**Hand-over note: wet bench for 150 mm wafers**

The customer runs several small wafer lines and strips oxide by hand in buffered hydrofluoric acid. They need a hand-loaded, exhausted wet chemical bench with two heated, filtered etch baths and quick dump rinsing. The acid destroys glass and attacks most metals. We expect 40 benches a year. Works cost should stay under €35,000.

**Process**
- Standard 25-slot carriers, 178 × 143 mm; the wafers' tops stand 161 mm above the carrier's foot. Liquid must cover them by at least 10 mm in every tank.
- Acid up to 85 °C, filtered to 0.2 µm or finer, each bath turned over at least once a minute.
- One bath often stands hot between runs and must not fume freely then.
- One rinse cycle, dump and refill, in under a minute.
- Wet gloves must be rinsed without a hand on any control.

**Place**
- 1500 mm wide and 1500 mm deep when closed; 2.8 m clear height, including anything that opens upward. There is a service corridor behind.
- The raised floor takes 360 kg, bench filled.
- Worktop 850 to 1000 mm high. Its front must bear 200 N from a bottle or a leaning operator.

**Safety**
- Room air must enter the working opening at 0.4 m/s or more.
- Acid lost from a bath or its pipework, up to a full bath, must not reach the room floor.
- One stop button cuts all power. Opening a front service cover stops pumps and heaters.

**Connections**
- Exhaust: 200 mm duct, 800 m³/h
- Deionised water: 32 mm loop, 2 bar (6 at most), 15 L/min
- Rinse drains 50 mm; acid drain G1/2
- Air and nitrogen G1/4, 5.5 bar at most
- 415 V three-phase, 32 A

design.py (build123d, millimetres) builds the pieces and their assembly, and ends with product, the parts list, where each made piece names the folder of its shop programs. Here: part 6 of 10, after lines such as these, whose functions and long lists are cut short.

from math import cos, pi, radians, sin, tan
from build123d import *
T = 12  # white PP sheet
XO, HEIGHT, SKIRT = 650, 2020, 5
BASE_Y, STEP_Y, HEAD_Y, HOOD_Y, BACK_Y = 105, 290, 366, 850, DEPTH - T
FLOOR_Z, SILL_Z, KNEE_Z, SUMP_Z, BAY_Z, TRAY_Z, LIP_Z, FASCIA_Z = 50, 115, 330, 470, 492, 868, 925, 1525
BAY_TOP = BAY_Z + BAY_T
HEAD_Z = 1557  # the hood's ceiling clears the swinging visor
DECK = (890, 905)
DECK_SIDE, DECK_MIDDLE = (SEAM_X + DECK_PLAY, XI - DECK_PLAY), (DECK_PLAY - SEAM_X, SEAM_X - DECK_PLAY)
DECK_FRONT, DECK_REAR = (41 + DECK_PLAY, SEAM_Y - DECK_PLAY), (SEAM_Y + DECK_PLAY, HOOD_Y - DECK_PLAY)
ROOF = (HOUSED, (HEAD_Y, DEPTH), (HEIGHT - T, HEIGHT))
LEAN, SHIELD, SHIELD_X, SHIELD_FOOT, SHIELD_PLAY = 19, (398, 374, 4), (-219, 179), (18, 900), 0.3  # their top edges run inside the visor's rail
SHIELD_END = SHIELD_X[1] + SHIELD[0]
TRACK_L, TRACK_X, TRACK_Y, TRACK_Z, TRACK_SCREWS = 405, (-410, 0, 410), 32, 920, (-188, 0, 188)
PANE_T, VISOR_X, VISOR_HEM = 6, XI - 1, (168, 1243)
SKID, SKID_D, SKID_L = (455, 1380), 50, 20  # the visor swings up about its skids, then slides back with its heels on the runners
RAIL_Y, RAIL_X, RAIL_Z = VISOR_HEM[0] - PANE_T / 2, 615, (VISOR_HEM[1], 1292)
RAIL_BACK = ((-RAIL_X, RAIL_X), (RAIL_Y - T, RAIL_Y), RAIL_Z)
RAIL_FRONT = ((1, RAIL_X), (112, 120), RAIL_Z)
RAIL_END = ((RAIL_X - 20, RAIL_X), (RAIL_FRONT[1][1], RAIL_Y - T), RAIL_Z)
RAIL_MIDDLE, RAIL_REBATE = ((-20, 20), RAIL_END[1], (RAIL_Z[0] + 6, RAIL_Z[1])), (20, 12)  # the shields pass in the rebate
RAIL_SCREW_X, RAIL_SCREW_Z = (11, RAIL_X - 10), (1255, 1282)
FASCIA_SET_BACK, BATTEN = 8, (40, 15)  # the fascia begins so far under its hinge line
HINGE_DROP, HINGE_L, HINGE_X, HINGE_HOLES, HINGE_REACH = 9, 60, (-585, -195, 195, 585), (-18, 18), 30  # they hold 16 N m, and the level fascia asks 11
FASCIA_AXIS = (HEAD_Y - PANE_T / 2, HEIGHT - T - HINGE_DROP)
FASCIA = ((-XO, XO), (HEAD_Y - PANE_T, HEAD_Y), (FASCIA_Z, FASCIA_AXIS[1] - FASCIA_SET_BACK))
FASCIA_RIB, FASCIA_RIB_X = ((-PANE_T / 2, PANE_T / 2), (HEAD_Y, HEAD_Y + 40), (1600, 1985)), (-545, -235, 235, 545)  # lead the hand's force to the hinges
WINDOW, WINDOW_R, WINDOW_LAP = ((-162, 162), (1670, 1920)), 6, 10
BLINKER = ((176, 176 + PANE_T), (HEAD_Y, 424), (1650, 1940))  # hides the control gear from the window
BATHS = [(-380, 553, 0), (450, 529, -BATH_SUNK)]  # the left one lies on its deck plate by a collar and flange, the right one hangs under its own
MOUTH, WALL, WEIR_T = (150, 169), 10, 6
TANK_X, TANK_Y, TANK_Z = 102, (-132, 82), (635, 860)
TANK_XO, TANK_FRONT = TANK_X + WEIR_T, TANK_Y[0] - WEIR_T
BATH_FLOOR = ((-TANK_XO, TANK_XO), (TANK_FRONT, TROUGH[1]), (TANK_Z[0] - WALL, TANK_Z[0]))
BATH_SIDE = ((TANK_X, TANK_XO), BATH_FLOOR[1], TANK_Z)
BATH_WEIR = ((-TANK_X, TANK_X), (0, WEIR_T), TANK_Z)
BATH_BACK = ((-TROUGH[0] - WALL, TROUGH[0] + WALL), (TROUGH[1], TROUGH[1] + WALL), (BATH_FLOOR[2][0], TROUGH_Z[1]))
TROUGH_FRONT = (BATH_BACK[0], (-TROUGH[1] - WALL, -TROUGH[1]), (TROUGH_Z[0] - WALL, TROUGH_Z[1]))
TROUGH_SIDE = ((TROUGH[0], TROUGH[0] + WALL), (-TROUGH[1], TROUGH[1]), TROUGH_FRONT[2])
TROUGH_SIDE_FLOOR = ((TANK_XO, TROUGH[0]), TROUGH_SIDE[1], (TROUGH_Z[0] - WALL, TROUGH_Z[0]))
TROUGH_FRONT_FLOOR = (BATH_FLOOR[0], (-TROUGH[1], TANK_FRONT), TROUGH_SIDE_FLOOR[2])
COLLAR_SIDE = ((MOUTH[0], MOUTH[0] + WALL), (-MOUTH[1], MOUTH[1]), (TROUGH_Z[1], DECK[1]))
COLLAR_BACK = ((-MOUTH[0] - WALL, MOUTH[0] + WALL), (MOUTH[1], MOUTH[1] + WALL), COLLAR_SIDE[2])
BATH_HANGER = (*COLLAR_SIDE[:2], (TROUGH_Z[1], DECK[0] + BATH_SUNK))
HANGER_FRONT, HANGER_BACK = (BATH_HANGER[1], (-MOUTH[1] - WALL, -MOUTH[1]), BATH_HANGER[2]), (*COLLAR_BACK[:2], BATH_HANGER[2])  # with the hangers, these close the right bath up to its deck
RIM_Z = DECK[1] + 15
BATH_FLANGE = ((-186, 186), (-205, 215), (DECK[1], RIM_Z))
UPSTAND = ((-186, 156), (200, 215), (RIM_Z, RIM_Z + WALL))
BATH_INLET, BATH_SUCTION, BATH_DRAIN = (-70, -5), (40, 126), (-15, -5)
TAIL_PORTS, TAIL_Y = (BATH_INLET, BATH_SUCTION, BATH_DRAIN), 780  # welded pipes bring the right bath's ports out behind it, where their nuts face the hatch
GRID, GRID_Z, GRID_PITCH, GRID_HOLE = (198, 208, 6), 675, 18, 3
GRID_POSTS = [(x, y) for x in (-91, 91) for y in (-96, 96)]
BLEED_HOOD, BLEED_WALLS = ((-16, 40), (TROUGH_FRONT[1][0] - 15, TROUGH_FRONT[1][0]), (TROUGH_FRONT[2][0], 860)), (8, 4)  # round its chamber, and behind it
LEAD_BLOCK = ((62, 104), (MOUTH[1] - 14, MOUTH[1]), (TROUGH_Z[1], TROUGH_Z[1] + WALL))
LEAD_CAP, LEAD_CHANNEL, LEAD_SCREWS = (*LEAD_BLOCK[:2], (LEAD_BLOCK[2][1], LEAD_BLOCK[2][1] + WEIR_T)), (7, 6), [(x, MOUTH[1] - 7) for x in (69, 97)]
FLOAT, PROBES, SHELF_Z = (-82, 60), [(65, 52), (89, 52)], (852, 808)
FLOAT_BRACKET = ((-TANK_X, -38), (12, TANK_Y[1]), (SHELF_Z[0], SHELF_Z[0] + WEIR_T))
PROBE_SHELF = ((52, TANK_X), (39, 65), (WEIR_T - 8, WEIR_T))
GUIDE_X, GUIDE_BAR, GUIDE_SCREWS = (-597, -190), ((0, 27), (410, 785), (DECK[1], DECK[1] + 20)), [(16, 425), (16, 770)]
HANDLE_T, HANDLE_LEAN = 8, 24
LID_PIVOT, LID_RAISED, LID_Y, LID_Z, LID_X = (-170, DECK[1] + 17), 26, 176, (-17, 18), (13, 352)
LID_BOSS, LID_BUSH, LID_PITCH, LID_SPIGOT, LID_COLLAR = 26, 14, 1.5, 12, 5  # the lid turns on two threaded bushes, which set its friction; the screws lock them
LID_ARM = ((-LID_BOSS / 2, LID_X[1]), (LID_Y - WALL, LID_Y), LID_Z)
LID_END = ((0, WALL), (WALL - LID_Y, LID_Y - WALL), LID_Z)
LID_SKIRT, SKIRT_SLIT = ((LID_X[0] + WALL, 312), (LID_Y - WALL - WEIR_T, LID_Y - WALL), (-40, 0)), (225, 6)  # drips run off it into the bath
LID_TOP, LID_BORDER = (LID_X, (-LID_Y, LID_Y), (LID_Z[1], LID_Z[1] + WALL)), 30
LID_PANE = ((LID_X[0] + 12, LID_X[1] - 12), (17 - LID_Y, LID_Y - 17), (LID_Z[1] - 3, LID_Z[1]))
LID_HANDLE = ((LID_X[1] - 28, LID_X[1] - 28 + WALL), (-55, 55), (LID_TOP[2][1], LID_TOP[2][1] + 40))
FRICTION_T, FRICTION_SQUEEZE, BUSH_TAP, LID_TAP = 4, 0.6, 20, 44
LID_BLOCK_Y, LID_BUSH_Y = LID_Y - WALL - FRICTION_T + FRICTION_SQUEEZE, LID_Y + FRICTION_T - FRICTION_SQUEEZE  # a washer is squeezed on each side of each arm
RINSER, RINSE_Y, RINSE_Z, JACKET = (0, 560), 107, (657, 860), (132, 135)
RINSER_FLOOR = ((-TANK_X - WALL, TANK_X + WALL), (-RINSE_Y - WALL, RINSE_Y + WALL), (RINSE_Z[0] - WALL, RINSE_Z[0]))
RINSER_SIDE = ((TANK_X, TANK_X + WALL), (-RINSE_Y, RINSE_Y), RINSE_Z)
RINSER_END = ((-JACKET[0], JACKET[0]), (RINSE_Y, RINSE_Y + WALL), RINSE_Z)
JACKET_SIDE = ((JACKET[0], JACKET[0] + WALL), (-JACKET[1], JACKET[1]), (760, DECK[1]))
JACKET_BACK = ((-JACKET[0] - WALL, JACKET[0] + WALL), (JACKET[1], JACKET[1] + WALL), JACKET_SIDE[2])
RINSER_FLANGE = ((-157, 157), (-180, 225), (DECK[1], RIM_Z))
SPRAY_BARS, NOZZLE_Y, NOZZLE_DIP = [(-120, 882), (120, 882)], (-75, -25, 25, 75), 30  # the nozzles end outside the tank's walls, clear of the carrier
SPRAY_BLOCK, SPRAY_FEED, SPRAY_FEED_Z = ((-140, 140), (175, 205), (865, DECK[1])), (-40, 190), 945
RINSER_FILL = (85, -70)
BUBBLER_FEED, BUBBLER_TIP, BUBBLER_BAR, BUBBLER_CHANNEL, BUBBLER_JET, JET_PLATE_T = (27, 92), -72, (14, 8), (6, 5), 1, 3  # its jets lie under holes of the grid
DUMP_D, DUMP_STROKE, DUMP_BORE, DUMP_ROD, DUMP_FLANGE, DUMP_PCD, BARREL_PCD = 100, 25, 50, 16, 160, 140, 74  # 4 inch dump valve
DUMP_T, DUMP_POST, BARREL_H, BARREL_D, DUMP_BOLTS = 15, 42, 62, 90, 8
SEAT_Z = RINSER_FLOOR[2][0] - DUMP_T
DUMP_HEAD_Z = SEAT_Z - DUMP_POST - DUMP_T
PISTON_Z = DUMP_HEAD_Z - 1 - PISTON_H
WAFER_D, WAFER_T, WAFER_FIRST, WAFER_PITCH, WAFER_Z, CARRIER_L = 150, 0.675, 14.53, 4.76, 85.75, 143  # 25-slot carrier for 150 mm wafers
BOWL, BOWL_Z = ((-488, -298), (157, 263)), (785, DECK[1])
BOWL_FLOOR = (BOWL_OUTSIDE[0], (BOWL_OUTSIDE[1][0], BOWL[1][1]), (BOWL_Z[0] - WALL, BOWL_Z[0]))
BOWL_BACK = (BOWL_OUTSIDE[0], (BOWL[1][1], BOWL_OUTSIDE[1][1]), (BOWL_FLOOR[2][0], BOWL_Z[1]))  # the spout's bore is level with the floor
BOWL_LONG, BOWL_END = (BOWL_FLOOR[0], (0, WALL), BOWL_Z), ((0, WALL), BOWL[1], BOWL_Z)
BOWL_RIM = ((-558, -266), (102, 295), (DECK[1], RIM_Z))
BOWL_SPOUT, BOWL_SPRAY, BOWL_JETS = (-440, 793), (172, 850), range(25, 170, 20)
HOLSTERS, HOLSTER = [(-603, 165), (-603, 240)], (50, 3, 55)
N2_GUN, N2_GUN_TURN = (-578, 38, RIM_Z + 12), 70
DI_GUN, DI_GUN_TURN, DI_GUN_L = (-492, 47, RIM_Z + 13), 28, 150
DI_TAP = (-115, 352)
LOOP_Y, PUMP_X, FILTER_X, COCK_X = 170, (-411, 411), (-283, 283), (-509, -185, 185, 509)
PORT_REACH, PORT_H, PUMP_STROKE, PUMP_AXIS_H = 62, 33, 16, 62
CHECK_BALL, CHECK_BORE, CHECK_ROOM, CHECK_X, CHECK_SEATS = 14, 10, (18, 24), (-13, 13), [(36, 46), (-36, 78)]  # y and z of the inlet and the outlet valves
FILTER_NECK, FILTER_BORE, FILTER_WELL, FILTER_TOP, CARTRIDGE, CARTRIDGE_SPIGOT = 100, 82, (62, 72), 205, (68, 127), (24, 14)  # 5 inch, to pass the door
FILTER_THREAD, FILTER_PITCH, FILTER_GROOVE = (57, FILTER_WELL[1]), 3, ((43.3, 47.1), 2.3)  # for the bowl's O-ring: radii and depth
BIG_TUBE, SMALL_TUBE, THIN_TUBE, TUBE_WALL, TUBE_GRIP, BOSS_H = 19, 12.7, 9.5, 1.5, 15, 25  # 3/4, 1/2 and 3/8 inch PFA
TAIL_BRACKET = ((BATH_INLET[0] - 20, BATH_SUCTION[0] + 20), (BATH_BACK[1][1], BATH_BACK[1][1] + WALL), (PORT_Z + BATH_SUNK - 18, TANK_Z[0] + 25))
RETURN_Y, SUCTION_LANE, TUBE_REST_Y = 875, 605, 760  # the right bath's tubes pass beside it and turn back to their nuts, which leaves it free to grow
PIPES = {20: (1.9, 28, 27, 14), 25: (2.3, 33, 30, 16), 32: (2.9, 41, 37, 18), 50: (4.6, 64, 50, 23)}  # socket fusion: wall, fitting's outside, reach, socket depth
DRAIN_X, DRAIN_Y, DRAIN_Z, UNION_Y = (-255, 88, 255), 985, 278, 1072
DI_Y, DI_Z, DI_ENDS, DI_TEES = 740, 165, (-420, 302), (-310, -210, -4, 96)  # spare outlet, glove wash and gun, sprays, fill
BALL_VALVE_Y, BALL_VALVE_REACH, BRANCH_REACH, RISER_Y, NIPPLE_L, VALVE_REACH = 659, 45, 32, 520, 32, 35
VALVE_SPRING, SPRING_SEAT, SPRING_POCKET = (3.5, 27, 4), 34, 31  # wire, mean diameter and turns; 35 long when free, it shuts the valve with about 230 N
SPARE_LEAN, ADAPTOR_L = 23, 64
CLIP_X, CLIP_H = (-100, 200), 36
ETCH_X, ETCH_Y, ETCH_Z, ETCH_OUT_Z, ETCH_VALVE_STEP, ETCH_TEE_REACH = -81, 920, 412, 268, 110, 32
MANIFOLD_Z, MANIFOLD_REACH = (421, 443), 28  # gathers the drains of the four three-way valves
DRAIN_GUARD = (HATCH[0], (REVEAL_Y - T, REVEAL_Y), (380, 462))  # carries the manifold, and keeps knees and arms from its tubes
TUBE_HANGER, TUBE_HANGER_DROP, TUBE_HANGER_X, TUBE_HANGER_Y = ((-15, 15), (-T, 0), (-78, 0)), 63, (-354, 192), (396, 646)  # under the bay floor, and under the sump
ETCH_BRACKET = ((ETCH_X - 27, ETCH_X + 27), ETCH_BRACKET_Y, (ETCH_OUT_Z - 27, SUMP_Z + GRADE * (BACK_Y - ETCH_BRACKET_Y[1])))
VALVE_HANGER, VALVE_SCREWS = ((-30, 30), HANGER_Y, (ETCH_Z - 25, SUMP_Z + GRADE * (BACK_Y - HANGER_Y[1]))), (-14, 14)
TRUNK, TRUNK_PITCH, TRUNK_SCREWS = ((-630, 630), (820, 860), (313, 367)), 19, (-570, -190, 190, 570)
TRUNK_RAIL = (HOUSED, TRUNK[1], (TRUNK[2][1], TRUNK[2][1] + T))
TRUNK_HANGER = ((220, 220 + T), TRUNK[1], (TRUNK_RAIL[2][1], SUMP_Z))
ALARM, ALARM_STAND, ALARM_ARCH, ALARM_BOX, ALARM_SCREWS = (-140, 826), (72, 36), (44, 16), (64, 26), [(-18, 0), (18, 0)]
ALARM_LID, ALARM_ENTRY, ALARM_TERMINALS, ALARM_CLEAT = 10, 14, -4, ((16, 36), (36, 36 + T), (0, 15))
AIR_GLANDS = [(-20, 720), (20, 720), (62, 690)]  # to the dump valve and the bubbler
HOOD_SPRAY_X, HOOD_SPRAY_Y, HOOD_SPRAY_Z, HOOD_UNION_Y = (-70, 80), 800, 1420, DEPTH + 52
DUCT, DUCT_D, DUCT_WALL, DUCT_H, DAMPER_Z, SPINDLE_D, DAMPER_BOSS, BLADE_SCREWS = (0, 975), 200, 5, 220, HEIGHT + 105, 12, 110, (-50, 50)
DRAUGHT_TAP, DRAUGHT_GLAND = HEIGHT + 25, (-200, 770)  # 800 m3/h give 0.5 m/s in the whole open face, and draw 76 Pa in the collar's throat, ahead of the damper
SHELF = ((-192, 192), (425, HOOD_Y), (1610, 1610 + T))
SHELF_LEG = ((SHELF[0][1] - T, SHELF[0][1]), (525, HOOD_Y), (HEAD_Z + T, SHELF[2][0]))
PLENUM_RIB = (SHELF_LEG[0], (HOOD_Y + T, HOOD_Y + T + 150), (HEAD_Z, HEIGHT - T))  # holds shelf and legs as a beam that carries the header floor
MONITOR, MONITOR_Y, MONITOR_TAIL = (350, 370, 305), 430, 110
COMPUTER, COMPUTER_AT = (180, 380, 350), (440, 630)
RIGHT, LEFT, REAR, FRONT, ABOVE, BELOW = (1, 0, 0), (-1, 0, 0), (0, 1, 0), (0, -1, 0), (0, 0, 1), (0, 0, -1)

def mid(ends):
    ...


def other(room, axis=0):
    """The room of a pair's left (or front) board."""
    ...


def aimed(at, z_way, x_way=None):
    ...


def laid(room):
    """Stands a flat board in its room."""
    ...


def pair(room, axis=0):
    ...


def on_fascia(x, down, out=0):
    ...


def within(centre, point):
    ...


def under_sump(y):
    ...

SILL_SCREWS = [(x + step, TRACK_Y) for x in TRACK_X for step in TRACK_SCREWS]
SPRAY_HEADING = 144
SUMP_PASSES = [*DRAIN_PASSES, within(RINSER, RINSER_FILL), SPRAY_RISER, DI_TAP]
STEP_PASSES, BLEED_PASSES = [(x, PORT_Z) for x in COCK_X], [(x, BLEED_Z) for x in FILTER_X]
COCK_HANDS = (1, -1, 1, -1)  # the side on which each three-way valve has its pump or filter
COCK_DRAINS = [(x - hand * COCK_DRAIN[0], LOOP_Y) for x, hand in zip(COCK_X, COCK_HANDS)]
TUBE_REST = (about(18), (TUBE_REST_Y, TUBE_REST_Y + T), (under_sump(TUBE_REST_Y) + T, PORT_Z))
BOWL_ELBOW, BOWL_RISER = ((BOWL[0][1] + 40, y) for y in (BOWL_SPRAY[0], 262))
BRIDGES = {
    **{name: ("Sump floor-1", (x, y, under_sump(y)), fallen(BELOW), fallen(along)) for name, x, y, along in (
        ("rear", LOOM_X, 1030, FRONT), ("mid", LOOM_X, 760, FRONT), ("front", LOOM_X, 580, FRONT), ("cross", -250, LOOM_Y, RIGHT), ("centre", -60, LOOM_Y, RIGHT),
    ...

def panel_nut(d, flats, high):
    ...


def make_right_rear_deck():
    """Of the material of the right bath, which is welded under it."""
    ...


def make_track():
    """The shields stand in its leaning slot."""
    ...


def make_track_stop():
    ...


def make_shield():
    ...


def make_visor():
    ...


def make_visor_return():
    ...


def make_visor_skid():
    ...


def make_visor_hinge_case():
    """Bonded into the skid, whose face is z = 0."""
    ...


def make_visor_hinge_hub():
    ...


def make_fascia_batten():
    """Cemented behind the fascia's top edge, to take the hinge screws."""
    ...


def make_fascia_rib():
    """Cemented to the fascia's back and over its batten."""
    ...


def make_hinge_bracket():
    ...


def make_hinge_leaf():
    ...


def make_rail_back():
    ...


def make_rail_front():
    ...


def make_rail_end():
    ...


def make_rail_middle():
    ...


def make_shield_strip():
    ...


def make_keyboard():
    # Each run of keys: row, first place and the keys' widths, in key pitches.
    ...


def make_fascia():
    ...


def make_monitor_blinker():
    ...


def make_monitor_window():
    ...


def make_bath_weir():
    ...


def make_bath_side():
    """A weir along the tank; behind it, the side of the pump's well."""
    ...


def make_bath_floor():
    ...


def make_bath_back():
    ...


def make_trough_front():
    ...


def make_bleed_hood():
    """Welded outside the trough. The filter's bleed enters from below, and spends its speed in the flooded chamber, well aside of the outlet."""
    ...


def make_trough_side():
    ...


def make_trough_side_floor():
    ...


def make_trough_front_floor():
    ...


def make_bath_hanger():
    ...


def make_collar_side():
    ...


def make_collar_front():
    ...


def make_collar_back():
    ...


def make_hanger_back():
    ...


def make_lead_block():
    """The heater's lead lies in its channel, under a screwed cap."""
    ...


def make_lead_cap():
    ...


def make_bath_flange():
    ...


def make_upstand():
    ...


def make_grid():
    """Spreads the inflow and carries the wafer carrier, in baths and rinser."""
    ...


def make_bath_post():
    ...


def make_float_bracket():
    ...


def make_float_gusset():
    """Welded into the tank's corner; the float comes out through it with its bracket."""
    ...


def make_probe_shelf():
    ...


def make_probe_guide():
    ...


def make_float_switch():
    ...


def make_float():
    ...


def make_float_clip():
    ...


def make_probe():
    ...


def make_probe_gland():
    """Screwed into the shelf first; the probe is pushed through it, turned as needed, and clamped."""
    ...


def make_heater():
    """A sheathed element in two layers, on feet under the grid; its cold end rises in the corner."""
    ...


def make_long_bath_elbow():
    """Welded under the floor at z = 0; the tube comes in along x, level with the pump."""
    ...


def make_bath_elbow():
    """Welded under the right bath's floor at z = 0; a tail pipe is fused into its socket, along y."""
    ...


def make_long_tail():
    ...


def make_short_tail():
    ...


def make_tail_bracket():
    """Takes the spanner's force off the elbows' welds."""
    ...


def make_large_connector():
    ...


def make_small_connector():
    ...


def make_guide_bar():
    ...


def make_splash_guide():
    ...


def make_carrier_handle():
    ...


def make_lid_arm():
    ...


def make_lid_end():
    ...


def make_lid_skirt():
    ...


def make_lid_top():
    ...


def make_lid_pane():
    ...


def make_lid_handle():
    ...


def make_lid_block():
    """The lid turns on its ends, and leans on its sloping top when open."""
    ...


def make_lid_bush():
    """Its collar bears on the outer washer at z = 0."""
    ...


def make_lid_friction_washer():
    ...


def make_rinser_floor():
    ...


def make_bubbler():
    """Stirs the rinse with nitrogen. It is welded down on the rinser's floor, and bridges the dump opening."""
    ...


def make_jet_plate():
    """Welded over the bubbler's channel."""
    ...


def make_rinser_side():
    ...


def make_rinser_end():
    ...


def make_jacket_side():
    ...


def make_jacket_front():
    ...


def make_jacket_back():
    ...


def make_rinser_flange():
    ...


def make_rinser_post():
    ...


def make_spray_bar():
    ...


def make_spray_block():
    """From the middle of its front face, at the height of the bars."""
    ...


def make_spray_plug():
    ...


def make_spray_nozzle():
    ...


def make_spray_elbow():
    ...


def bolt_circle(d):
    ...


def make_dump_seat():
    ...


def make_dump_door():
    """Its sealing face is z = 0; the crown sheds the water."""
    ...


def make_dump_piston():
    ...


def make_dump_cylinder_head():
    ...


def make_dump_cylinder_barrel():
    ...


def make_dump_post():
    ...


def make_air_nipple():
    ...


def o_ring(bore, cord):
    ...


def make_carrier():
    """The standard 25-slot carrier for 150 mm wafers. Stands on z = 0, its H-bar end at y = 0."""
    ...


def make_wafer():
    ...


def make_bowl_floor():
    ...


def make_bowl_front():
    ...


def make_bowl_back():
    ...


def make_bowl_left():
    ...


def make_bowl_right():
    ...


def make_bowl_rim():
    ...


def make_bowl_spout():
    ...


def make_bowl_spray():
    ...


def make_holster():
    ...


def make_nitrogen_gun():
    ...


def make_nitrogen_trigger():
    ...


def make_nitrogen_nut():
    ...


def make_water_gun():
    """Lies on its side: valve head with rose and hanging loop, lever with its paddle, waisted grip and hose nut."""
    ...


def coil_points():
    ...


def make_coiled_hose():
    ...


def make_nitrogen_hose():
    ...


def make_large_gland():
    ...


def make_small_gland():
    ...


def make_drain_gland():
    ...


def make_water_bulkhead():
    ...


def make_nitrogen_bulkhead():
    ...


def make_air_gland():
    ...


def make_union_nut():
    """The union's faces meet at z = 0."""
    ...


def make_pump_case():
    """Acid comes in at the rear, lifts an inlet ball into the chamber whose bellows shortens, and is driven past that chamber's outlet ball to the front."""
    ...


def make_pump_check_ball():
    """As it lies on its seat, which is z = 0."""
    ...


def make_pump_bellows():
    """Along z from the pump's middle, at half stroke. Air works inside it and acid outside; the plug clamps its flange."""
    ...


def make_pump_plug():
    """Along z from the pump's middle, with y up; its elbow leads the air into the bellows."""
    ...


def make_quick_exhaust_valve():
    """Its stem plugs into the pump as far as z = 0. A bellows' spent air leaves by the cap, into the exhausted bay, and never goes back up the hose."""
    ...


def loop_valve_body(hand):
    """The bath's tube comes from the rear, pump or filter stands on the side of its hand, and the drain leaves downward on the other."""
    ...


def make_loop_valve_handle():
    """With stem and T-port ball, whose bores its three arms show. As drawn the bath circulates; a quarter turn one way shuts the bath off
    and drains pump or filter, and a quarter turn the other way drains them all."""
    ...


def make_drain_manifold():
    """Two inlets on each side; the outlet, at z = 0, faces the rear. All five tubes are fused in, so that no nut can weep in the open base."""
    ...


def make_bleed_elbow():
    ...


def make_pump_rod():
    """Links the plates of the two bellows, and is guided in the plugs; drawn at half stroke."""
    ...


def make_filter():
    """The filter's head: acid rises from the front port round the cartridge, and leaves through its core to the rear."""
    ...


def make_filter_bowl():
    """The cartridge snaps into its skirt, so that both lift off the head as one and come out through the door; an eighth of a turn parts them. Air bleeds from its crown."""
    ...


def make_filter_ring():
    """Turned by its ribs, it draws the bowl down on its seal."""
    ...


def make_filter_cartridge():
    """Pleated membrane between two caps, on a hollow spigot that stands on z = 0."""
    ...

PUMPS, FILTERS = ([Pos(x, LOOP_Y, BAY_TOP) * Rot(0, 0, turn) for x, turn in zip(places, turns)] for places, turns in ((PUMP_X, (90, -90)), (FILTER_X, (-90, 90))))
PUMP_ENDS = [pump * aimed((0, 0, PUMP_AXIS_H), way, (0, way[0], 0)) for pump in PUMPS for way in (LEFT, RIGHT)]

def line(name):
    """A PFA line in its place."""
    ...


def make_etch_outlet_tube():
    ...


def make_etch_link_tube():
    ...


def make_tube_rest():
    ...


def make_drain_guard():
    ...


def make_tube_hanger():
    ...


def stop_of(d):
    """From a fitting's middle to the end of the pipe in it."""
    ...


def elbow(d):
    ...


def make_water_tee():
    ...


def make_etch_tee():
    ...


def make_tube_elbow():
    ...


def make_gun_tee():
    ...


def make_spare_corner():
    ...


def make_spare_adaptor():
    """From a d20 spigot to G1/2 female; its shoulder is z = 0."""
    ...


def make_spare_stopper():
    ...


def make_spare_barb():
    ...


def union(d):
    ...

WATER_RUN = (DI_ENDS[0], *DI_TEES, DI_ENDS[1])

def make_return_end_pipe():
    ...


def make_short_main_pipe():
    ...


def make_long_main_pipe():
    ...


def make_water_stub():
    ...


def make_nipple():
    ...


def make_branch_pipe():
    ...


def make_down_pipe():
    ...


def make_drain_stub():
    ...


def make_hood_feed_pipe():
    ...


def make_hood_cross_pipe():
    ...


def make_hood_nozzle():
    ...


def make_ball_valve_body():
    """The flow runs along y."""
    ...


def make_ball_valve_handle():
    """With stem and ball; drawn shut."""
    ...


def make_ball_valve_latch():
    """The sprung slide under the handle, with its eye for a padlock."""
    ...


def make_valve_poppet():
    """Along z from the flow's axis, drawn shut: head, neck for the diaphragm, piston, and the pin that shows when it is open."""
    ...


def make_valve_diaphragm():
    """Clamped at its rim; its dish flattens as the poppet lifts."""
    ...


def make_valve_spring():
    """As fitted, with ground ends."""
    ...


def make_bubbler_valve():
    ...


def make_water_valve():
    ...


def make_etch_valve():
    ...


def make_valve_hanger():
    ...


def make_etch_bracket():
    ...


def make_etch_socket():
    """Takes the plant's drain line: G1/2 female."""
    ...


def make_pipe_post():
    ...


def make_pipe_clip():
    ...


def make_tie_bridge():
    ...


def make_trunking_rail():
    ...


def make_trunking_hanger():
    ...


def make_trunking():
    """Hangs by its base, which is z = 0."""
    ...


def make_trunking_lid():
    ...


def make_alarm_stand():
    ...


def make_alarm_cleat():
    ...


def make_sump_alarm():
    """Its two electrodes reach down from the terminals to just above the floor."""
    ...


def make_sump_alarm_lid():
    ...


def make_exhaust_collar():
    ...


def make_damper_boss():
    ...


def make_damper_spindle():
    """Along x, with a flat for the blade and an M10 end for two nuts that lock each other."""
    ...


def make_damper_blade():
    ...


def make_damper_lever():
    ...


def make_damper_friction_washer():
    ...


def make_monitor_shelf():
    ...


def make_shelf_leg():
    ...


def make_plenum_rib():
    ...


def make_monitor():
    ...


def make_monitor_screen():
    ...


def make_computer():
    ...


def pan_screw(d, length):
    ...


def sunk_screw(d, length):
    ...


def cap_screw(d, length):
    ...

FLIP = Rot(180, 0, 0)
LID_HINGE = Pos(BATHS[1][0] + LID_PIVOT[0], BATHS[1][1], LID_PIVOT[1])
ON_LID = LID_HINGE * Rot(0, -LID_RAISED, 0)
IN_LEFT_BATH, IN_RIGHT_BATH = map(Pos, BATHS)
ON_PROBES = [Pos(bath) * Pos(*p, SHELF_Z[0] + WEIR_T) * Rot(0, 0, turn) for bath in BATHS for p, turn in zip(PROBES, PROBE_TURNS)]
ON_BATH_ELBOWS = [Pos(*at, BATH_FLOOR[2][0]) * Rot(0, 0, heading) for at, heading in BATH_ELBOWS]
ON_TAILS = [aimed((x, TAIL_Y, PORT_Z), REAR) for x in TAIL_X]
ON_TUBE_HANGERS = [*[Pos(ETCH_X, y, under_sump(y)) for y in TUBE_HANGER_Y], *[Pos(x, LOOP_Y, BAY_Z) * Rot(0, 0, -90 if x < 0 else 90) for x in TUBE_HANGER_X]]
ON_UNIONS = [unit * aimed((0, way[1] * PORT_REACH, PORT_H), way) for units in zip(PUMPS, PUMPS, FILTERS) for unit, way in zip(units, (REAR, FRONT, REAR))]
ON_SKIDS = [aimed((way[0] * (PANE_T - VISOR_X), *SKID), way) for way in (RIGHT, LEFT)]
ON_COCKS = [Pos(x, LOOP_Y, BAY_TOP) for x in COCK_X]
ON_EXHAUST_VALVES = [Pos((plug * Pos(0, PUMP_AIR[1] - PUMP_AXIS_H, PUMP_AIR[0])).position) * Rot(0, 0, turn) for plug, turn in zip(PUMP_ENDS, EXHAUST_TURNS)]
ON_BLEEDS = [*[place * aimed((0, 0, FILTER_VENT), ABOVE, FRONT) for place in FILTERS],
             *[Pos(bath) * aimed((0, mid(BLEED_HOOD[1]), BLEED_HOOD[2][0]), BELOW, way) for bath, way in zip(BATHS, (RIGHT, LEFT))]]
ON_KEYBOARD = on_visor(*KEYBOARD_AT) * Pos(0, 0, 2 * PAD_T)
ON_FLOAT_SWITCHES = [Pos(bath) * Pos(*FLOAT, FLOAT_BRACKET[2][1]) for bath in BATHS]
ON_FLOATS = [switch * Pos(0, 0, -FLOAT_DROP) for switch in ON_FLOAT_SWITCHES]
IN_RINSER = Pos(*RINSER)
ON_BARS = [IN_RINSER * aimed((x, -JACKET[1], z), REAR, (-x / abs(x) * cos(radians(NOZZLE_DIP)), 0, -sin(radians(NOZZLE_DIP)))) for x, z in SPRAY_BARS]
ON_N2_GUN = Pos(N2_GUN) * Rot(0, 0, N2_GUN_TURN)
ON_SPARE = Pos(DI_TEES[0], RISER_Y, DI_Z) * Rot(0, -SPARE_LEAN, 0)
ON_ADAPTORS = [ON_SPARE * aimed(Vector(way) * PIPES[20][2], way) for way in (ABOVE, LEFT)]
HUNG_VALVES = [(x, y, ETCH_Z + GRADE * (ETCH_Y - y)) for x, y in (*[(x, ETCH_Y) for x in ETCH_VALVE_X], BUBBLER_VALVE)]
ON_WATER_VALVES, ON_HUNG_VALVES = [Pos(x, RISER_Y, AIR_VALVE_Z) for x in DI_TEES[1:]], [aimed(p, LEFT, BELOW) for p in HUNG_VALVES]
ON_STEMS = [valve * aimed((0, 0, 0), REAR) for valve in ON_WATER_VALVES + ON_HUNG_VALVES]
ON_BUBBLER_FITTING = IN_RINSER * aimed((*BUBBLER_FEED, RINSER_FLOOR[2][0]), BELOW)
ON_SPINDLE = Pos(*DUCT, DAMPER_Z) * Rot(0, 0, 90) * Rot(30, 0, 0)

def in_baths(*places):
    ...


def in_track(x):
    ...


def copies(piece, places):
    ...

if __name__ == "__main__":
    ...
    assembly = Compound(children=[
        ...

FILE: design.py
        laid((DECK_SIDE, DECK_REAR, DECK)) * make_right_rear_deck(),  # Right rear deck-1

        *copies(make_track(), [Pos(x, T, DECK[0]) for x in TRACK_X]),  # Track
        *copies(sunk_screw(4, 40), [Pos(*p, TRACK_Z) for p in SILL_SCREWS]),  # Track screw
        *copies(make_track_stop(), map(in_track, (TRACK_X[0] - TRACK_L / 2, SHIELD_END))),  # Track stop
        *copies(make_shield(), map(in_track, SHIELD_X)),  # Shield
        Pos(0, *SKID) * make_visor(),  # Visor-1
        *copies(make_visor_return(), [aimed((x, *SKID), RIGHT) for x in (-VISOR_X, VISOR_X - PANE_T)]),  # Visor return
        *copies(make_visor_skid(), ON_SKIDS),  # Visor skid
        *copies(make_visor_hinge_case(), [place * Pos(0, 0, SKID_L) for place in ON_SKIDS]),  # Visor hinge case
        *copies(make_visor_hinge_hub(), [place * Pos(0, 0, SKID_L) for place in ON_SKIDS]),  # Visor hinge hub
        on_fascia(0, FASCIA_SET_BACK, -PANE_T - BATTEN[1]) * make_fascia_batten(),  # Fascia batten-1
        *copies(make_hinge_bracket(), [Pos(x, *FASCIA_AXIS) for x in HINGE_X]),  # Hinge bracket
        *copies(make_hinge_leaf(), [on_fascia(x, 0, -PANE_T / 2) for x in HINGE_X]),  # Hinge leaf
        laid(RAIL_BACK) * make_rail_back(),  # Rail back-1
        *copies(make_rail_front(), pair(RAIL_FRONT)),  # Rail front
        *copies(make_rail_end(), pair(RAIL_END)),  # Rail end
        laid(RAIL_MIDDLE) * make_rail_middle(),  # Rail middle-1
        Pos(0, RAIL_BACK[1][0], RAIL_Z[0]) * make_shield_strip(),  # Shield strip-1
        *copies(sunk_screw(4, 20), [aimed((side * x, RAIL_FRONT[1][0], z), FRONT) for side in (-1, 1) for x in RAIL_SCREW_X for z in RAIL_SCREW_Z]),  # Rail screw
        ON_KEYBOARD * make_keyboard(),  # Keyboard-1
        laid(FASCIA) * make_fascia(),  # Fascia-1
        *copies(make_fascia_rib(), [Pos(x, 0) * laid(FASCIA_RIB) for x in FASCIA_RIB_X]),  # Fascia rib
        aimed((mid(WINDOW[0]), HEAD_Y, mid(WINDOW[1])), FRONT) * make_monitor_window(),  # Monitor window-1
        *copies(make_monitor_blinker(), pair(BLINKER)),  # Monitor blinker

        *copies(make_bath_floor(), in_baths(laid(BATH_FLOOR))),  # Bath floor
        *copies(make_bath_side(), in_baths(*pair(BATH_SIDE))),  # Bath side
        *copies(make_bath_weir(), in_baths(*[Pos(0, y) * laid(BATH_WEIR) for y in (TANK_FRONT, TANK_Y[1])])),  # Bath weir
        *copies(make_bath_back(), in_baths(laid(BATH_BACK))),  # Bath back
        *copies(make_trough_front(), in_baths(laid(TROUGH_FRONT))),  # Trough front
        *copies(make_trough_side(), in_baths(*pair(TROUGH_SIDE))),  # Trough side
        *copies(make_trough_side_floor(), in_baths(*pair(TROUGH_SIDE_FLOOR))),  # Trough side floor
        *copies(make_trough_front_floor(), in_baths(laid(TROUGH_FRONT_FLOOR))),  # Trough front floor
        *copies(make_collar_side(), [IN_LEFT_BATH * place for place in pair(COLLAR_SIDE)]),  # Collar side
        *copies(make_bath_hanger(), [IN_RIGHT_BATH * place for place in (*pair(BATH_HANGER), laid(HANGER_FRONT))]),  # Bath hanger
        IN_RIGHT_BATH * laid(HANGER_BACK) * make_hanger_back(),  # Hanger back-1
        *copies(make_bleed_hood(), in_baths(laid(BLEED_HOOD))),  # Bleed hood
        IN_LEFT_BATH * laid(other(COLLAR_BACK, 1)) * make_collar_front(),  # Collar front-1
        IN_LEFT_BATH * laid(COLLAR_BACK) * make_collar_back(),  # Collar back-1
        *copies(make_lead_block(), in_baths(laid(LEAD_BLOCK))),  # Lead block
        *copies(make_lead_cap(), in_baths(laid(LEAD_CAP))),  # Lead cap
        *copies(sunk_screw(4, 16), in_baths(*[Pos(*p, LEAD_CAP[2][1]) for p in LEAD_SCREWS])),  # Cap screw
        IN_LEFT_BATH * laid(BATH_FLANGE) * make_bath_flange(),  # Bath flange-1
        IN_LEFT_BATH * laid(UPSTAND) * make_upstand(),  # Upstand-1
        *copies(make_bath_post(), in_baths(*[Pos(x, y + mid(TANK_Y), TANK_Z[0]) for x, y in GRID_POSTS])),  # Bath post
        *copies(make_grid(), [*in_baths(Pos(0, mid(TANK_Y), GRID_Z - GRID[2])), Pos(*RINSER, GRID_Z - GRID[2])]),  # Grid
        *copies(make_heater(), in_baths(Pos(0, 0, TANK_Z[0]))),  # Heater
        *copies(make_float_bracket(), in_baths(laid(FLOAT_BRACKET))),  # Float bracket
        *copies(make_float_gusset(), in_baths(Pos(0, 0, -WALL) * laid(FLOAT_BRACKET))),  # Float gusset
        *copies(make_float_switch(), ON_FLOAT_SWITCHES),  # Float switch
        *copies(make_float(), ON_FLOATS),  # Float
        *copies(make_float_clip(), ON_FLOATS),  # Float clip
        *copies(make_probe_shelf(), in_baths(Pos(0, 0, SHELF_Z[0]) * laid(PROBE_SHELF))),  # Probe shelf
        *copies(make_probe_guide(), in_baths(Pos(0, 0, SHELF_Z[1]) * laid(PROBE_SHELF))),  # Probe guide
        *copies(make_probe_gland(), ON_PROBES),  # Probe gland
        *copies(make_probe(), ON_PROBES),  # Temperature probe
        *copies(make_long_bath_elbow(), ON_BATH_ELBOWS),  # Long bath elbow
        *copies(make_bath_elbow(), [IN_RIGHT_BATH * Pos(*port, BATH_FLOOR[2][0]) for port in TAIL_PORTS]),  # Bath elbow
        *copies(make_long_tail(), [place * FLIP for place in ON_TAILS[::2]]),  # Long tail
        ON_TAILS[1] * FLIP * make_short_tail(),  # Short tail-1
        IN_RIGHT_BATH * laid(TAIL_BRACKET) * make_tail_bracket(),  # Tail bracket-1
        *copies(make_large_connector(), ON_TAILS[:2]),  # Tail connector
        *copies(make_small_connector(), [IN_LEFT_BATH * Pos(*BATH_DRAIN, BATH_FLOOR[2][0]) * FLIP, ON_TAILS[2]]),  # Drain connector
        *copies(make_guide_bar(), [Pos(x, 0) * laid(GUIDE_BAR) for x in GUIDE_X]),  # Guide bar
        *copies(make_splash_guide(), [Pos(x, GUIDE_BAR[1][0], GUIDE_BAR[2][1]) for x in GUIDE_X]),  # Splash guide
        Pos(*within(BATHS[0], (TANK_X - HANDLE_T * sin(radians(HANDLE_LEAN)), mid(TANK_Y))), GRID_Z) * Rot(0, HANDLE_LEAN, 180) * make_carrier_handle(),  # Carrier handle-1
        LID_HINGE * make_lid_block(),  # Lid block-1
        *copies(make_lid_arm(), [ON_LID * place for place in pair(LID_ARM, 1)]),  # Lid arm
        *copies(make_lid_end(), [ON_LID * Pos(x, 0) * laid(LID_END) for x in (LID_X[0], LID_X[1] - WALL)]),  # Lid end
        *copies(make_lid_skirt(), [ON_LID * place for place in pair(LID_SKIRT, 1)]),  # Lid skirt
        ON_LID * laid(LID_TOP) * make_lid_top(),  # Lid top-1
        ON_LID * laid(LID_HANDLE) * make_lid_handle(),  # Lid handle-1
        ON_LID * laid(LID_PANE) * make_lid_pane(),  # Lid pane-1
        *copies(make_lid_friction_washer(), [LID_HINGE * aimed((0, way[1] * y, 0), way) for y in (LID_Y - WALL - FRICTION_T, LID_Y) for way in (FRONT, REAR)]),  # Lid friction washer
        *copies(make_lid_bush(), [LID_HINGE * aimed((0, way[1] * LID_BUSH_Y, 0), way) for way in (FRONT, REAR)]),  # Lid bush
        *copies(cap_screw(6, 60), [LID_HINGE * aimed((0, way[1] * (LID_BUSH_Y + LID_COLLAR), 0), way) for way in (FRONT, REAR)]),  # Lid pivot screw

        IN_RINSER * laid(RINSER_FLOOR) * make_rinser_floor(),  # Rinser floor-1
        *copies(make_rinser_side(), [IN_RINSER * place for place in pair(RINSER_SIDE)]),  # Rinser side
        *copies(make_rinser_end(), [IN_RINSER * place for place in pair(RINSER_END, 1)]),  # Rinser end
        *copies(make_jacket_side(), [IN_RINSER * place for place in pair(JACKET_SIDE)]),  # Jacket side
        IN_RINSER * laid(other(JACKET_BACK, 1)) * make_jacket_front(),  # Jacket front-1
        IN_RINSER * laid(JACKET_BACK) * make_jacket_back(),  # Jacket back-1

        IN_RINSER * laid(RINSER_FLANGE) * make_rinser_flange(),  # Rinser flange-1
        *copies(make_rinser_post(), [IN_RINSER * Pos(*p, RINSE_Z[0]) for p in GRID_POSTS]),  # Rinser post
        IN_RINSER * Pos(*RINSER_FILL, RINSER_FLOOR[2][0]) * FLIP * make_small_connector(),  # Fill connector-1
        Pos(*RINSER, RINSE_Z[0]) * make_bubbler(),  # Bubbler-1
        Pos(*RINSER, RINSE_Z[0] + BUBBLER_BAR[1]) * make_jet_plate(),  # Jet plate-1
        ON_BUBBLER_FITTING * make_air_nipple(),  # Bubbler fitting-1
        *copies(make_spray_bar(), ON_BARS),  # Spray bar
        *copies(make_spray_nozzle(), [bar * aimed((9, 0, JACKET[1] + y), RIGHT) for bar in ON_BARS for y in NOZZLE_Y]),  # Spray nozzle
        IN_RINSER * Pos(0, SPRAY_BLOCK[1][0], SPRAY_BARS[0][1]) * make_spray_block(),  # Spray block-1
        *copies(make_spray_plug(), [IN_RINSER * aimed((x, mid(SPRAY_BLOCK[1]), SPRAY_BARS[0][1]), way) for x, way in zip(SPRAY_BLOCK[0], (LEFT, RIGHT))]),  # Spray plug
        IN_RINSER * Pos(*SPRAY_FEED, RIM_Z) * Rot(0, 0, SPRAY_HEADING - 180) * make_spray_elbow(),  # Spray elbow-1
        Pos(*RINSER, SEAT_Z) * make_dump_seat(),  # Dump seat-1
        Pos(*RINSER, SEAT_Z) * make_dump_door(),  # Dump door-1
        Pos(*RINSER, PISTON_Z) * make_dump_piston(),  # Dump piston-1
        Pos(*RINSER, DUMP_HEAD_Z) * make_dump_cylinder_head(),  # Dump cylinder head-1
        Pos(*RINSER, DUMP_HEAD_Z - BARREL_H) * make_dump_cylinder_barrel(),  # Dump cylinder barrel-1
        *copies(make_dump_post(), [IN_RINSER * Pos(*p, SEAT_Z - DUMP_POST) for p in bolt_circle(DUMP_PCD)]),  # Dump post
        *copies(cap_screw(6, 70), [IN_RINSER * Pos(*p, DUMP_HEAD_Z) * FLIP for p in bolt_circle(DUMP_PCD)]),  # Dump screw
        *copies(sunk_screw(6, 30), [IN_RINSER * Pos(*p, DUMP_HEAD_Z + DUMP_T) for p in bolt_circle(BARREL_PCD)]),  # Barrel screw
        Pos(*RINSER, SEAT_Z - 1.6) * o_ring(104, 4),  # Door seal-1
        Pos(*RINSER, PISTON_Z + 12) * o_ring(45, 3),  # Piston seal-1
        Pos(*RINSER, DUMP_HEAD_Z + DUMP_T / 2) * o_ring(15, 2.5),  # Rod seal-1
        Pos(*RINSER, DUMP_HEAD_Z - 0.8) * o_ring(56, 2),  # Barrel seal-1
        IN_RINSER * Pos(0, -CARRIER_L / 2, GRID_Z) * make_carrier(),  # Wafer carrier-1
        *copies(make_wafer(), [IN_RINSER * aimed((0, WAFER_FIRST + k * WAFER_PITCH - CARRIER_L / 2, GRID_Z + WAFER_Z), FRONT) for k in range(0, 25, 6)]),  # Wafer

        laid(BOWL_FLOOR) * make_bowl_floor(),  # Bowl floor-1
        Pos(0, BOWL[1][0] - WALL) * laid(BOWL_LONG) * make_bowl_front(),  # Bowl front-1
        laid(BOWL_BACK) * make_bowl_back(),  # Bowl back-1
        Pos(BOWL[0][0] - WALL, 0) * laid(BOWL_END) * make_bowl_left(),  # Bowl left-1
        Pos(BOWL[0][1], 0) * laid(BOWL_END) * make_bowl_right(),  # Bowl right-1
        laid(BOWL_RIM) * make_bowl_rim(),  # Bowl rim-1
        aimed((BOWL_SPOUT[0], BOWL[1][1], BOWL_SPOUT[1]), REAR) * make_bowl_spout(),  # Bowl spout-1
        aimed((BOWL[0][0], *BOWL_SPRAY), RIGHT) * Rot(0, 0, -NOZZLE_DIP) * make_bowl_spray(),  # Bowl spray-1
        *copies(make_holster(), [Pos(*p, DECK[1]) for p in HOLSTERS]),  # Holster
        ON_N2_GUN * make_nitrogen_gun(),  # Nitrogen gun-1
        ON_N2_GUN * make_nitrogen_trigger(),  # Nitrogen gun trigger-1
        ON_N2_GUN * make_nitrogen_nut(),  # Nitrogen gun inlet-1
        Pos(N2_GUN) * make_nitrogen_hose(),  # Nitrogen hose-1
        Pos(*HOLSTERS[0], TRAY_Z + T) * make_nitrogen_bulkhead(),  # Nitrogen bulkhead-1
        Pos(DI_GUN) * Rot(0, 0, DI_GUN_TURN) * make_water_gun(),  # Water gun-1
        Pos(coil_points()[0]) * make_coiled_hose(),  # Coiled hose-1
        Pos(*DI_TAP, DECK[1]) * make_water_bulkhead(),  # Water bulkhead-1

        *copies(make_pump_case(), PUMPS),  # Pump case
        *copies(make_pump_rod(), [pump * Pos(0, 0, PUMP_AXIS_H) for pump in PUMPS]),  # Pump rod
        *copies(make_pump_bellows(), PUMP_ENDS),  # Pump bellows
        *copies(make_pump_plug(), PUMP_ENDS),  # Pump plug
        *copies(make_pump_check_ball(), [pump * Pos(x, y, z) for pump in PUMPS for x in CHECK_X for y, z in CHECK_SEATS]),  # Pump check ball
        *copies(make_quick_exhaust_valve(), ON_EXHAUST_VALVES),  # Quick exhaust valve
        *copies(make_filter(), FILTERS),  # Filter housing
        *copies(o_ring(86, 3), [place * Pos(0, 0, FILTER_WELL[1] - FILTER_GROOVE[1] / 2) for place in FILTERS]),  # Filter seal
        *copies(make_filter_cartridge(), [place * Pos(0, 0, FILTER_WELL[0] - CARTRIDGE_SPIGOT[1]) for place in FILTERS]),  # Filter cartridge
        *copies(make_filter_bowl(), FILTERS),  # Filter bowl
        *copies(make_filter_ring(), FILTERS),  # Filter ring
        *copies(make_bleed_elbow(), ON_BLEEDS),  # Bleed elbow
        *copies(loop_valve_body(1), ON_COCKS[::2]),  # Right-hand loop valve
        *copies(loop_valve_body(-1), ON_COCKS[1::2]),  # Left-hand loop valve
        *copies(make_loop_valve_handle(), [cock * aimed((0, 0, PORT_H), ABOVE, (hand, 0, 0)) for cock, hand in zip(ON_COCKS, COCK_HANDS)]),  # Loop valve handle
        *copies(make_union_nut(), [ON_UNIONS[k] for k in (0, 2, 5, 3)]),  # Loop valve nut
        *copies(make_union_nut(), ON_UNIONS[1::3]),  # Filter nut
        *copies(make_drain_gland(), [Pos(*p, BAY_Z) * FLIP for p in COCK_DRAINS]),  # Drain tube gland
        Pos(ETCH_X, LOOP_Y, MANIFOLD_Z[0]) * make_drain_manifold(),  # Drain manifold-1
        laid(DRAIN_GUARD) * make_drain_guard(),  # Drain guard-1
        *copies(make_tube_hanger(), [place * laid(TUBE_HANGER) for place in ON_TUBE_HANGERS]),  # Tube hanger
        *copies(make_tube_rest(), [Pos(x, 0) * laid(TUBE_REST) for x in (COCK_X[2], SUCTION_LANE)]),  # Tube rest
        *copies(make_large_gland(), [aimed((x, STEP_Y, z), FRONT) for x, z in STEP_PASSES]),  # Large tube gland
        *copies(make_small_gland(), [*[Pos(x, y, under_sump(y) + T) for x, y in SUMP_PASSES[:2]], *[Pos(x, y, under_sump(y)) * FLIP for x, y in SUMP_PASSES[2:]], Pos(*BOWL_RISER, BAY_TOP)]),  # Small tube gland
        *copies(make_air_gland(), [*[Pos(x, y, under_sump(y)) * FLIP for x, y in AIR_GLANDS], Pos(*DRAUGHT_GLAND, HEIGHT), *[aimed((x, STEP_Y, z), FRONT) for x, z in BLEED_PASSES]]),  # Air tube gland
        *copies(make_tie_bridge(), [aimed(foot, Vector(along).cross(Vector(up)), along) for _, foot, up, along in BRIDGES.values()]),  # Tie bridge
        line("Left pump drain tube"),  # Left pump drain tube-1
        line("Left filter drain tube"),  # Left filter drain tube-1
        line("Right filter drain tube"),  # Right filter drain tube-1
        line("Right pump drain tube"),  # Right pump drain tube-1
        line("Manifold tube"),  # Manifold tube-1
        line("Left suction tube"),  # Left suction tube-1
        line("Right suction tube"),  # Right suction tube-1
        line("Left feed tube"),  # Left feed tube-1
        line("Right feed tube"),  # Right feed tube-1
        line("Left drain tube"),  # Left drain tube-1
        line("Right drain tube"),  # Right drain tube-1
        Pos(ETCH_X, ETCH_Y, ETCH_OUT_Z + ETCH_TEE_REACH - TUBE_GRIP) * make_etch_outlet_tube(),  # Etch outlet tube-1
        *copies(make_tube_elbow(), [aimed((ETCH_X, ETCH_Y, ETCH_OUT_Z), ABOVE, REAR), aimed((*BOWL_ELBOW, BOWL_SPRAY[1]), REAR, LEFT)]),  # Tube elbow
        line("Gun tube"),  # Gun tube-1
        line("Glove wash tube"),  # Glove wash tube-1
        line("Spray tube"),  # Spray tube-1
        line("Fill tube"),  # Fill tube-1
        *copies(make_etch_link_tube(), [aimed((ETCH_X + way[0] * (ETCH_TEE_REACH - TUBE_GRIP), ETCH_Y, ETCH_Z), way) for way in (LEFT, RIGHT)]),  # Etch link tube
        Pos(ETCH_X, ETCH_Y, ETCH_Z) * make_etch_tee(),  # Etch tee-1
        *copies(make_etch_valve(), ON_HUNG_VALVES[:2]),  # Etch drain valve
        ON_HUNG_VALVES[2] * make_bubbler_valve(),  # Bubbler valve-1
        *copies(make_valve_hanger(), [Pos(x, y - ETCH_Y, z - ETCH_Z) * laid(VALVE_HANGER) for x, y, z in HUNG_VALVES]),  # Valve hanger
        laid(ETCH_BRACKET) * make_etch_bracket(),  # Etch bracket-1
        aimed((ETCH_X, ETCH_BRACKET[1][1], ETCH_OUT_Z), REAR) * make_etch_socket(),  # Etch socket-1

        *copies(make_water_tee(), [Pos(x, DI_Y, DI_Z) for x in DI_TEES]),  # Water tee
        *copies(elbow(32), [aimed((x, DI_Y, DI_Z), REAR, way) for x, way in zip(DI_ENDS, (RIGHT, LEFT))]),  # Main elbow
        aimed((WATER_RUN[0] + stop_of(32), DI_Y, DI_Z), RIGHT) * make_return_end_pipe(),  # Return end pipe-1
        *copies(make_short_main_pipe(), [aimed((x + stop_of(32), DI_Y, DI_Z), RIGHT) for x in DI_TEES[::2]]),  # Short main pipe
        *copies(make_long_main_pipe(), [aimed((x + stop_of(32), DI_Y, DI_Z), RIGHT) for x in DI_TEES[1::2]]),  # Long main pipe
        *copies(make_water_stub(), [aimed((x, DI_Y + stop_of(32), DI_Z), REAR) for x in DI_ENDS]),  # Water stub
        *copies(union(32), [aimed((x, UNION_Y, DI_Z), REAR) for x in DI_ENDS]),  # Water union
        *copies(make_nipple(), [aimed((x, DI_Y - BRANCH_REACH + PIPES[20][3], DI_Z), FRONT) for x in DI_TEES] + [Pos(x, RISER_Y, DI_Z + stop_of(20)) for x in DI_TEES[1:]]),  # Pipe nipple
        *copies(make_ball_valve_body(), [Pos(x, BALL_VALVE_Y, DI_Z) for x in DI_TEES]),  # Ball valve body
        *copies(make_ball_valve_handle(), [Pos(x, BALL_VALVE_Y, DI_Z) for x in DI_TEES]),  # Ball valve handle
        *copies(make_ball_valve_latch(), [Pos(x, BALL_VALVE_Y, DI_Z) for x in DI_TEES]),  # Ball valve latch
        *copies(make_branch_pipe(), [aimed((x, RISER_Y + stop_of(20), DI_Z), REAR) for x in DI_TEES]),  # Branch pipe
        *copies(elbow(20), [aimed((x, RISER_Y, DI_Z), ABOVE, REAR) for x in DI_TEES[2:]]),  # Branch elbow
        Pos(DI_TEES[1], RISER_Y, DI_Z) * make_gun_tee(),  # Gun tee-1
        ON_SPARE * make_spare_corner(),  # Spare corner-1
        *copies(make_spare_adaptor(), ON_ADAPTORS),  # Spare adaptor
        ON_ADAPTORS[0] * Pos(0, 0, ADAPTOR_L) * Rot(0, 0, 45) * make_spare_stopper(),  # Spare stopper-1
        ON_ADAPTORS[1] * Pos(0, 0, ADAPTOR_L) * make_spare_barb(),  # Spare barb-1
        *copies(make_water_valve(), ON_WATER_VALVES),  # Water valve
        *copies(make_valve_poppet(), ON_STEMS),  # Valve poppet
        *copies(make_valve_diaphragm(), ON_STEMS),  # Valve diaphragm
        *copies(make_valve_spring(), [stem * Pos(0, 0, SPRING_SEAT) for stem in ON_STEMS]),  # Valve spring
        *copies(make_pipe_post(), [Pos(x, DI_Y, FLOOR_Z) for x in CLIP_X]),  # Pipe post
        *copies(make_pipe_clip(), [Pos(x, DI_Y, DI_Z) for x in CLIP_X]),  # Pipe clip
        *copies(make_down_pipe(), [Pos(x, DRAIN_Y, DRAIN_Z + stop_of(50)) for x in DRAIN_X]),  # Down pipe
        *copies(elbow(50), [aimed((x, DRAIN_Y, DRAIN_Z), ABOVE, REAR) for x in DRAIN_X]),  # Drain elbow
        *copies(make_drain_stub(), [aimed((x, DRAIN_Y + stop_of(50), DRAIN_Z), REAR) for x in DRAIN_X]),  # Drain stub
        *copies(union(50), [aimed((x, UNION_Y, DRAIN_Z), REAR) for x in DRAIN_X]),  # Drain union
        aimed((HOOD_SPRAY_X[0], HOOD_SPRAY_Y + stop_of(25), HOOD_SPRAY_Z), REAR) * make_hood_feed_pipe(),  # Hood feed pipe-1
        aimed((HOOD_SPRAY_X[0], HOOD_UNION_Y, HOOD_SPRAY_Z), REAR) * union(25),  # Hood union-1
        aimed((HOOD_SPRAY_X[0] + stop_of(25), HOOD_SPRAY_Y, HOOD_SPRAY_Z), RIGHT) * make_hood_cross_pipe(),  # Hood cross pipe-1
        *copies(elbow(25), [aimed((x, HOOD_SPRAY_Y, HOOD_SPRAY_Z), *ways) for x, ways in zip(HOOD_SPRAY_X, ((REAR, RIGHT), (BELOW, LEFT)))]),  # Hood elbow
        Pos(HOOD_SPRAY_X[1], HOOD_SPRAY_Y, HOOD_SPRAY_Z - stop_of(25)) * FLIP * make_hood_nozzle(),  # Hood nozzle-1
        laid(TRUNK_RAIL) * make_trunking_rail(),  # Trunking rail-1
        *copies(make_trunking_hanger(), pair(TRUNK_HANGER)),  # Trunking hanger
        Pos(0, mid(TRUNK[1]), TRUNK[2][1]) * make_trunking(),  # Trunking-1
        Pos(0, mid(TRUNK[1]), TRUNK[2][0]) * make_trunking_lid(),  # Trunking lid-1
        Pos(*ALARM, FLOOR_Z) * make_alarm_stand(),  # Alarm stand-1
        Pos(*ALARM, FLOOR_Z + ALARM_STAND[1]) * make_sump_alarm(),  # Sump alarm-1
        Pos(*ALARM, FLOOR_Z + ALARM_STAND[1] + ALARM_BOX[1]) * make_sump_alarm_lid(),  # Sump alarm lid-1
        *copies(make_alarm_cleat(), [Pos(*ALARM, FLOOR_Z) * Rot(0, 0, turn) * laid(ALARM_CLEAT) for turn in range(0, 360, 90)]),  # Alarm cleat
        *copies(pan_screw(4, 30), [Pos(*within(ALARM, p), FLOOR_Z + ALARM_ARCH[1]) * FLIP for p in ALARM_SCREWS]),  # Alarm screw

        Pos(*DUCT, ROOF[2][0]) * make_exhaust_collar(),  # Exhaust collar-1
        *copies(make_damper_boss(), [ON_SPINDLE * aimed((way[0] * DUCT_D / 2, 0, 0), way) for way in (LEFT, RIGHT)]),  # Damper boss
        ON_SPINDLE * make_damper_spindle(),  # Damper spindle-1
        ON_SPINDLE * Pos(0, 0, 3) * make_damper_blade(),  # Damper blade-1
        ON_SPINDLE * aimed((DAMPER_BOSS, 0, 0), RIGHT) * make_damper_friction_washer(),  # Damper friction washer-1
        ON_SPINDLE * aimed((DAMPER_BOSS + FRICTION_T - 0.2, 0, 0), RIGHT) * make_damper_lever(),  # Damper lever-1
        *copies(panel_nut(10, 16, 5), [ON_SPINDLE * aimed((-DAMPER_BOSS - step, 0, 0), LEFT) for step in (0, 5)]),  # Damper nut

        laid(SHELF) * make_monitor_shelf(),  # Monitor shelf-1
        *copies(make_shelf_leg(), pair(SHELF_LEG)),  # Shelf leg
        *copies(make_plenum_rib(), pair(PLENUM_RIB)),  # Plenum rib
        Pos(0, MONITOR_Y, SHELF[2][1]) * make_monitor(),  # Monitor-1
        aimed((0, MONITOR_Y, SHELF[2][1]), FRONT) * make_monitor_screen(),  # Monitor screen-1
        Pos(*COMPUTER_AT, HEAD_Z + T) * make_computer(),  # Computer-1
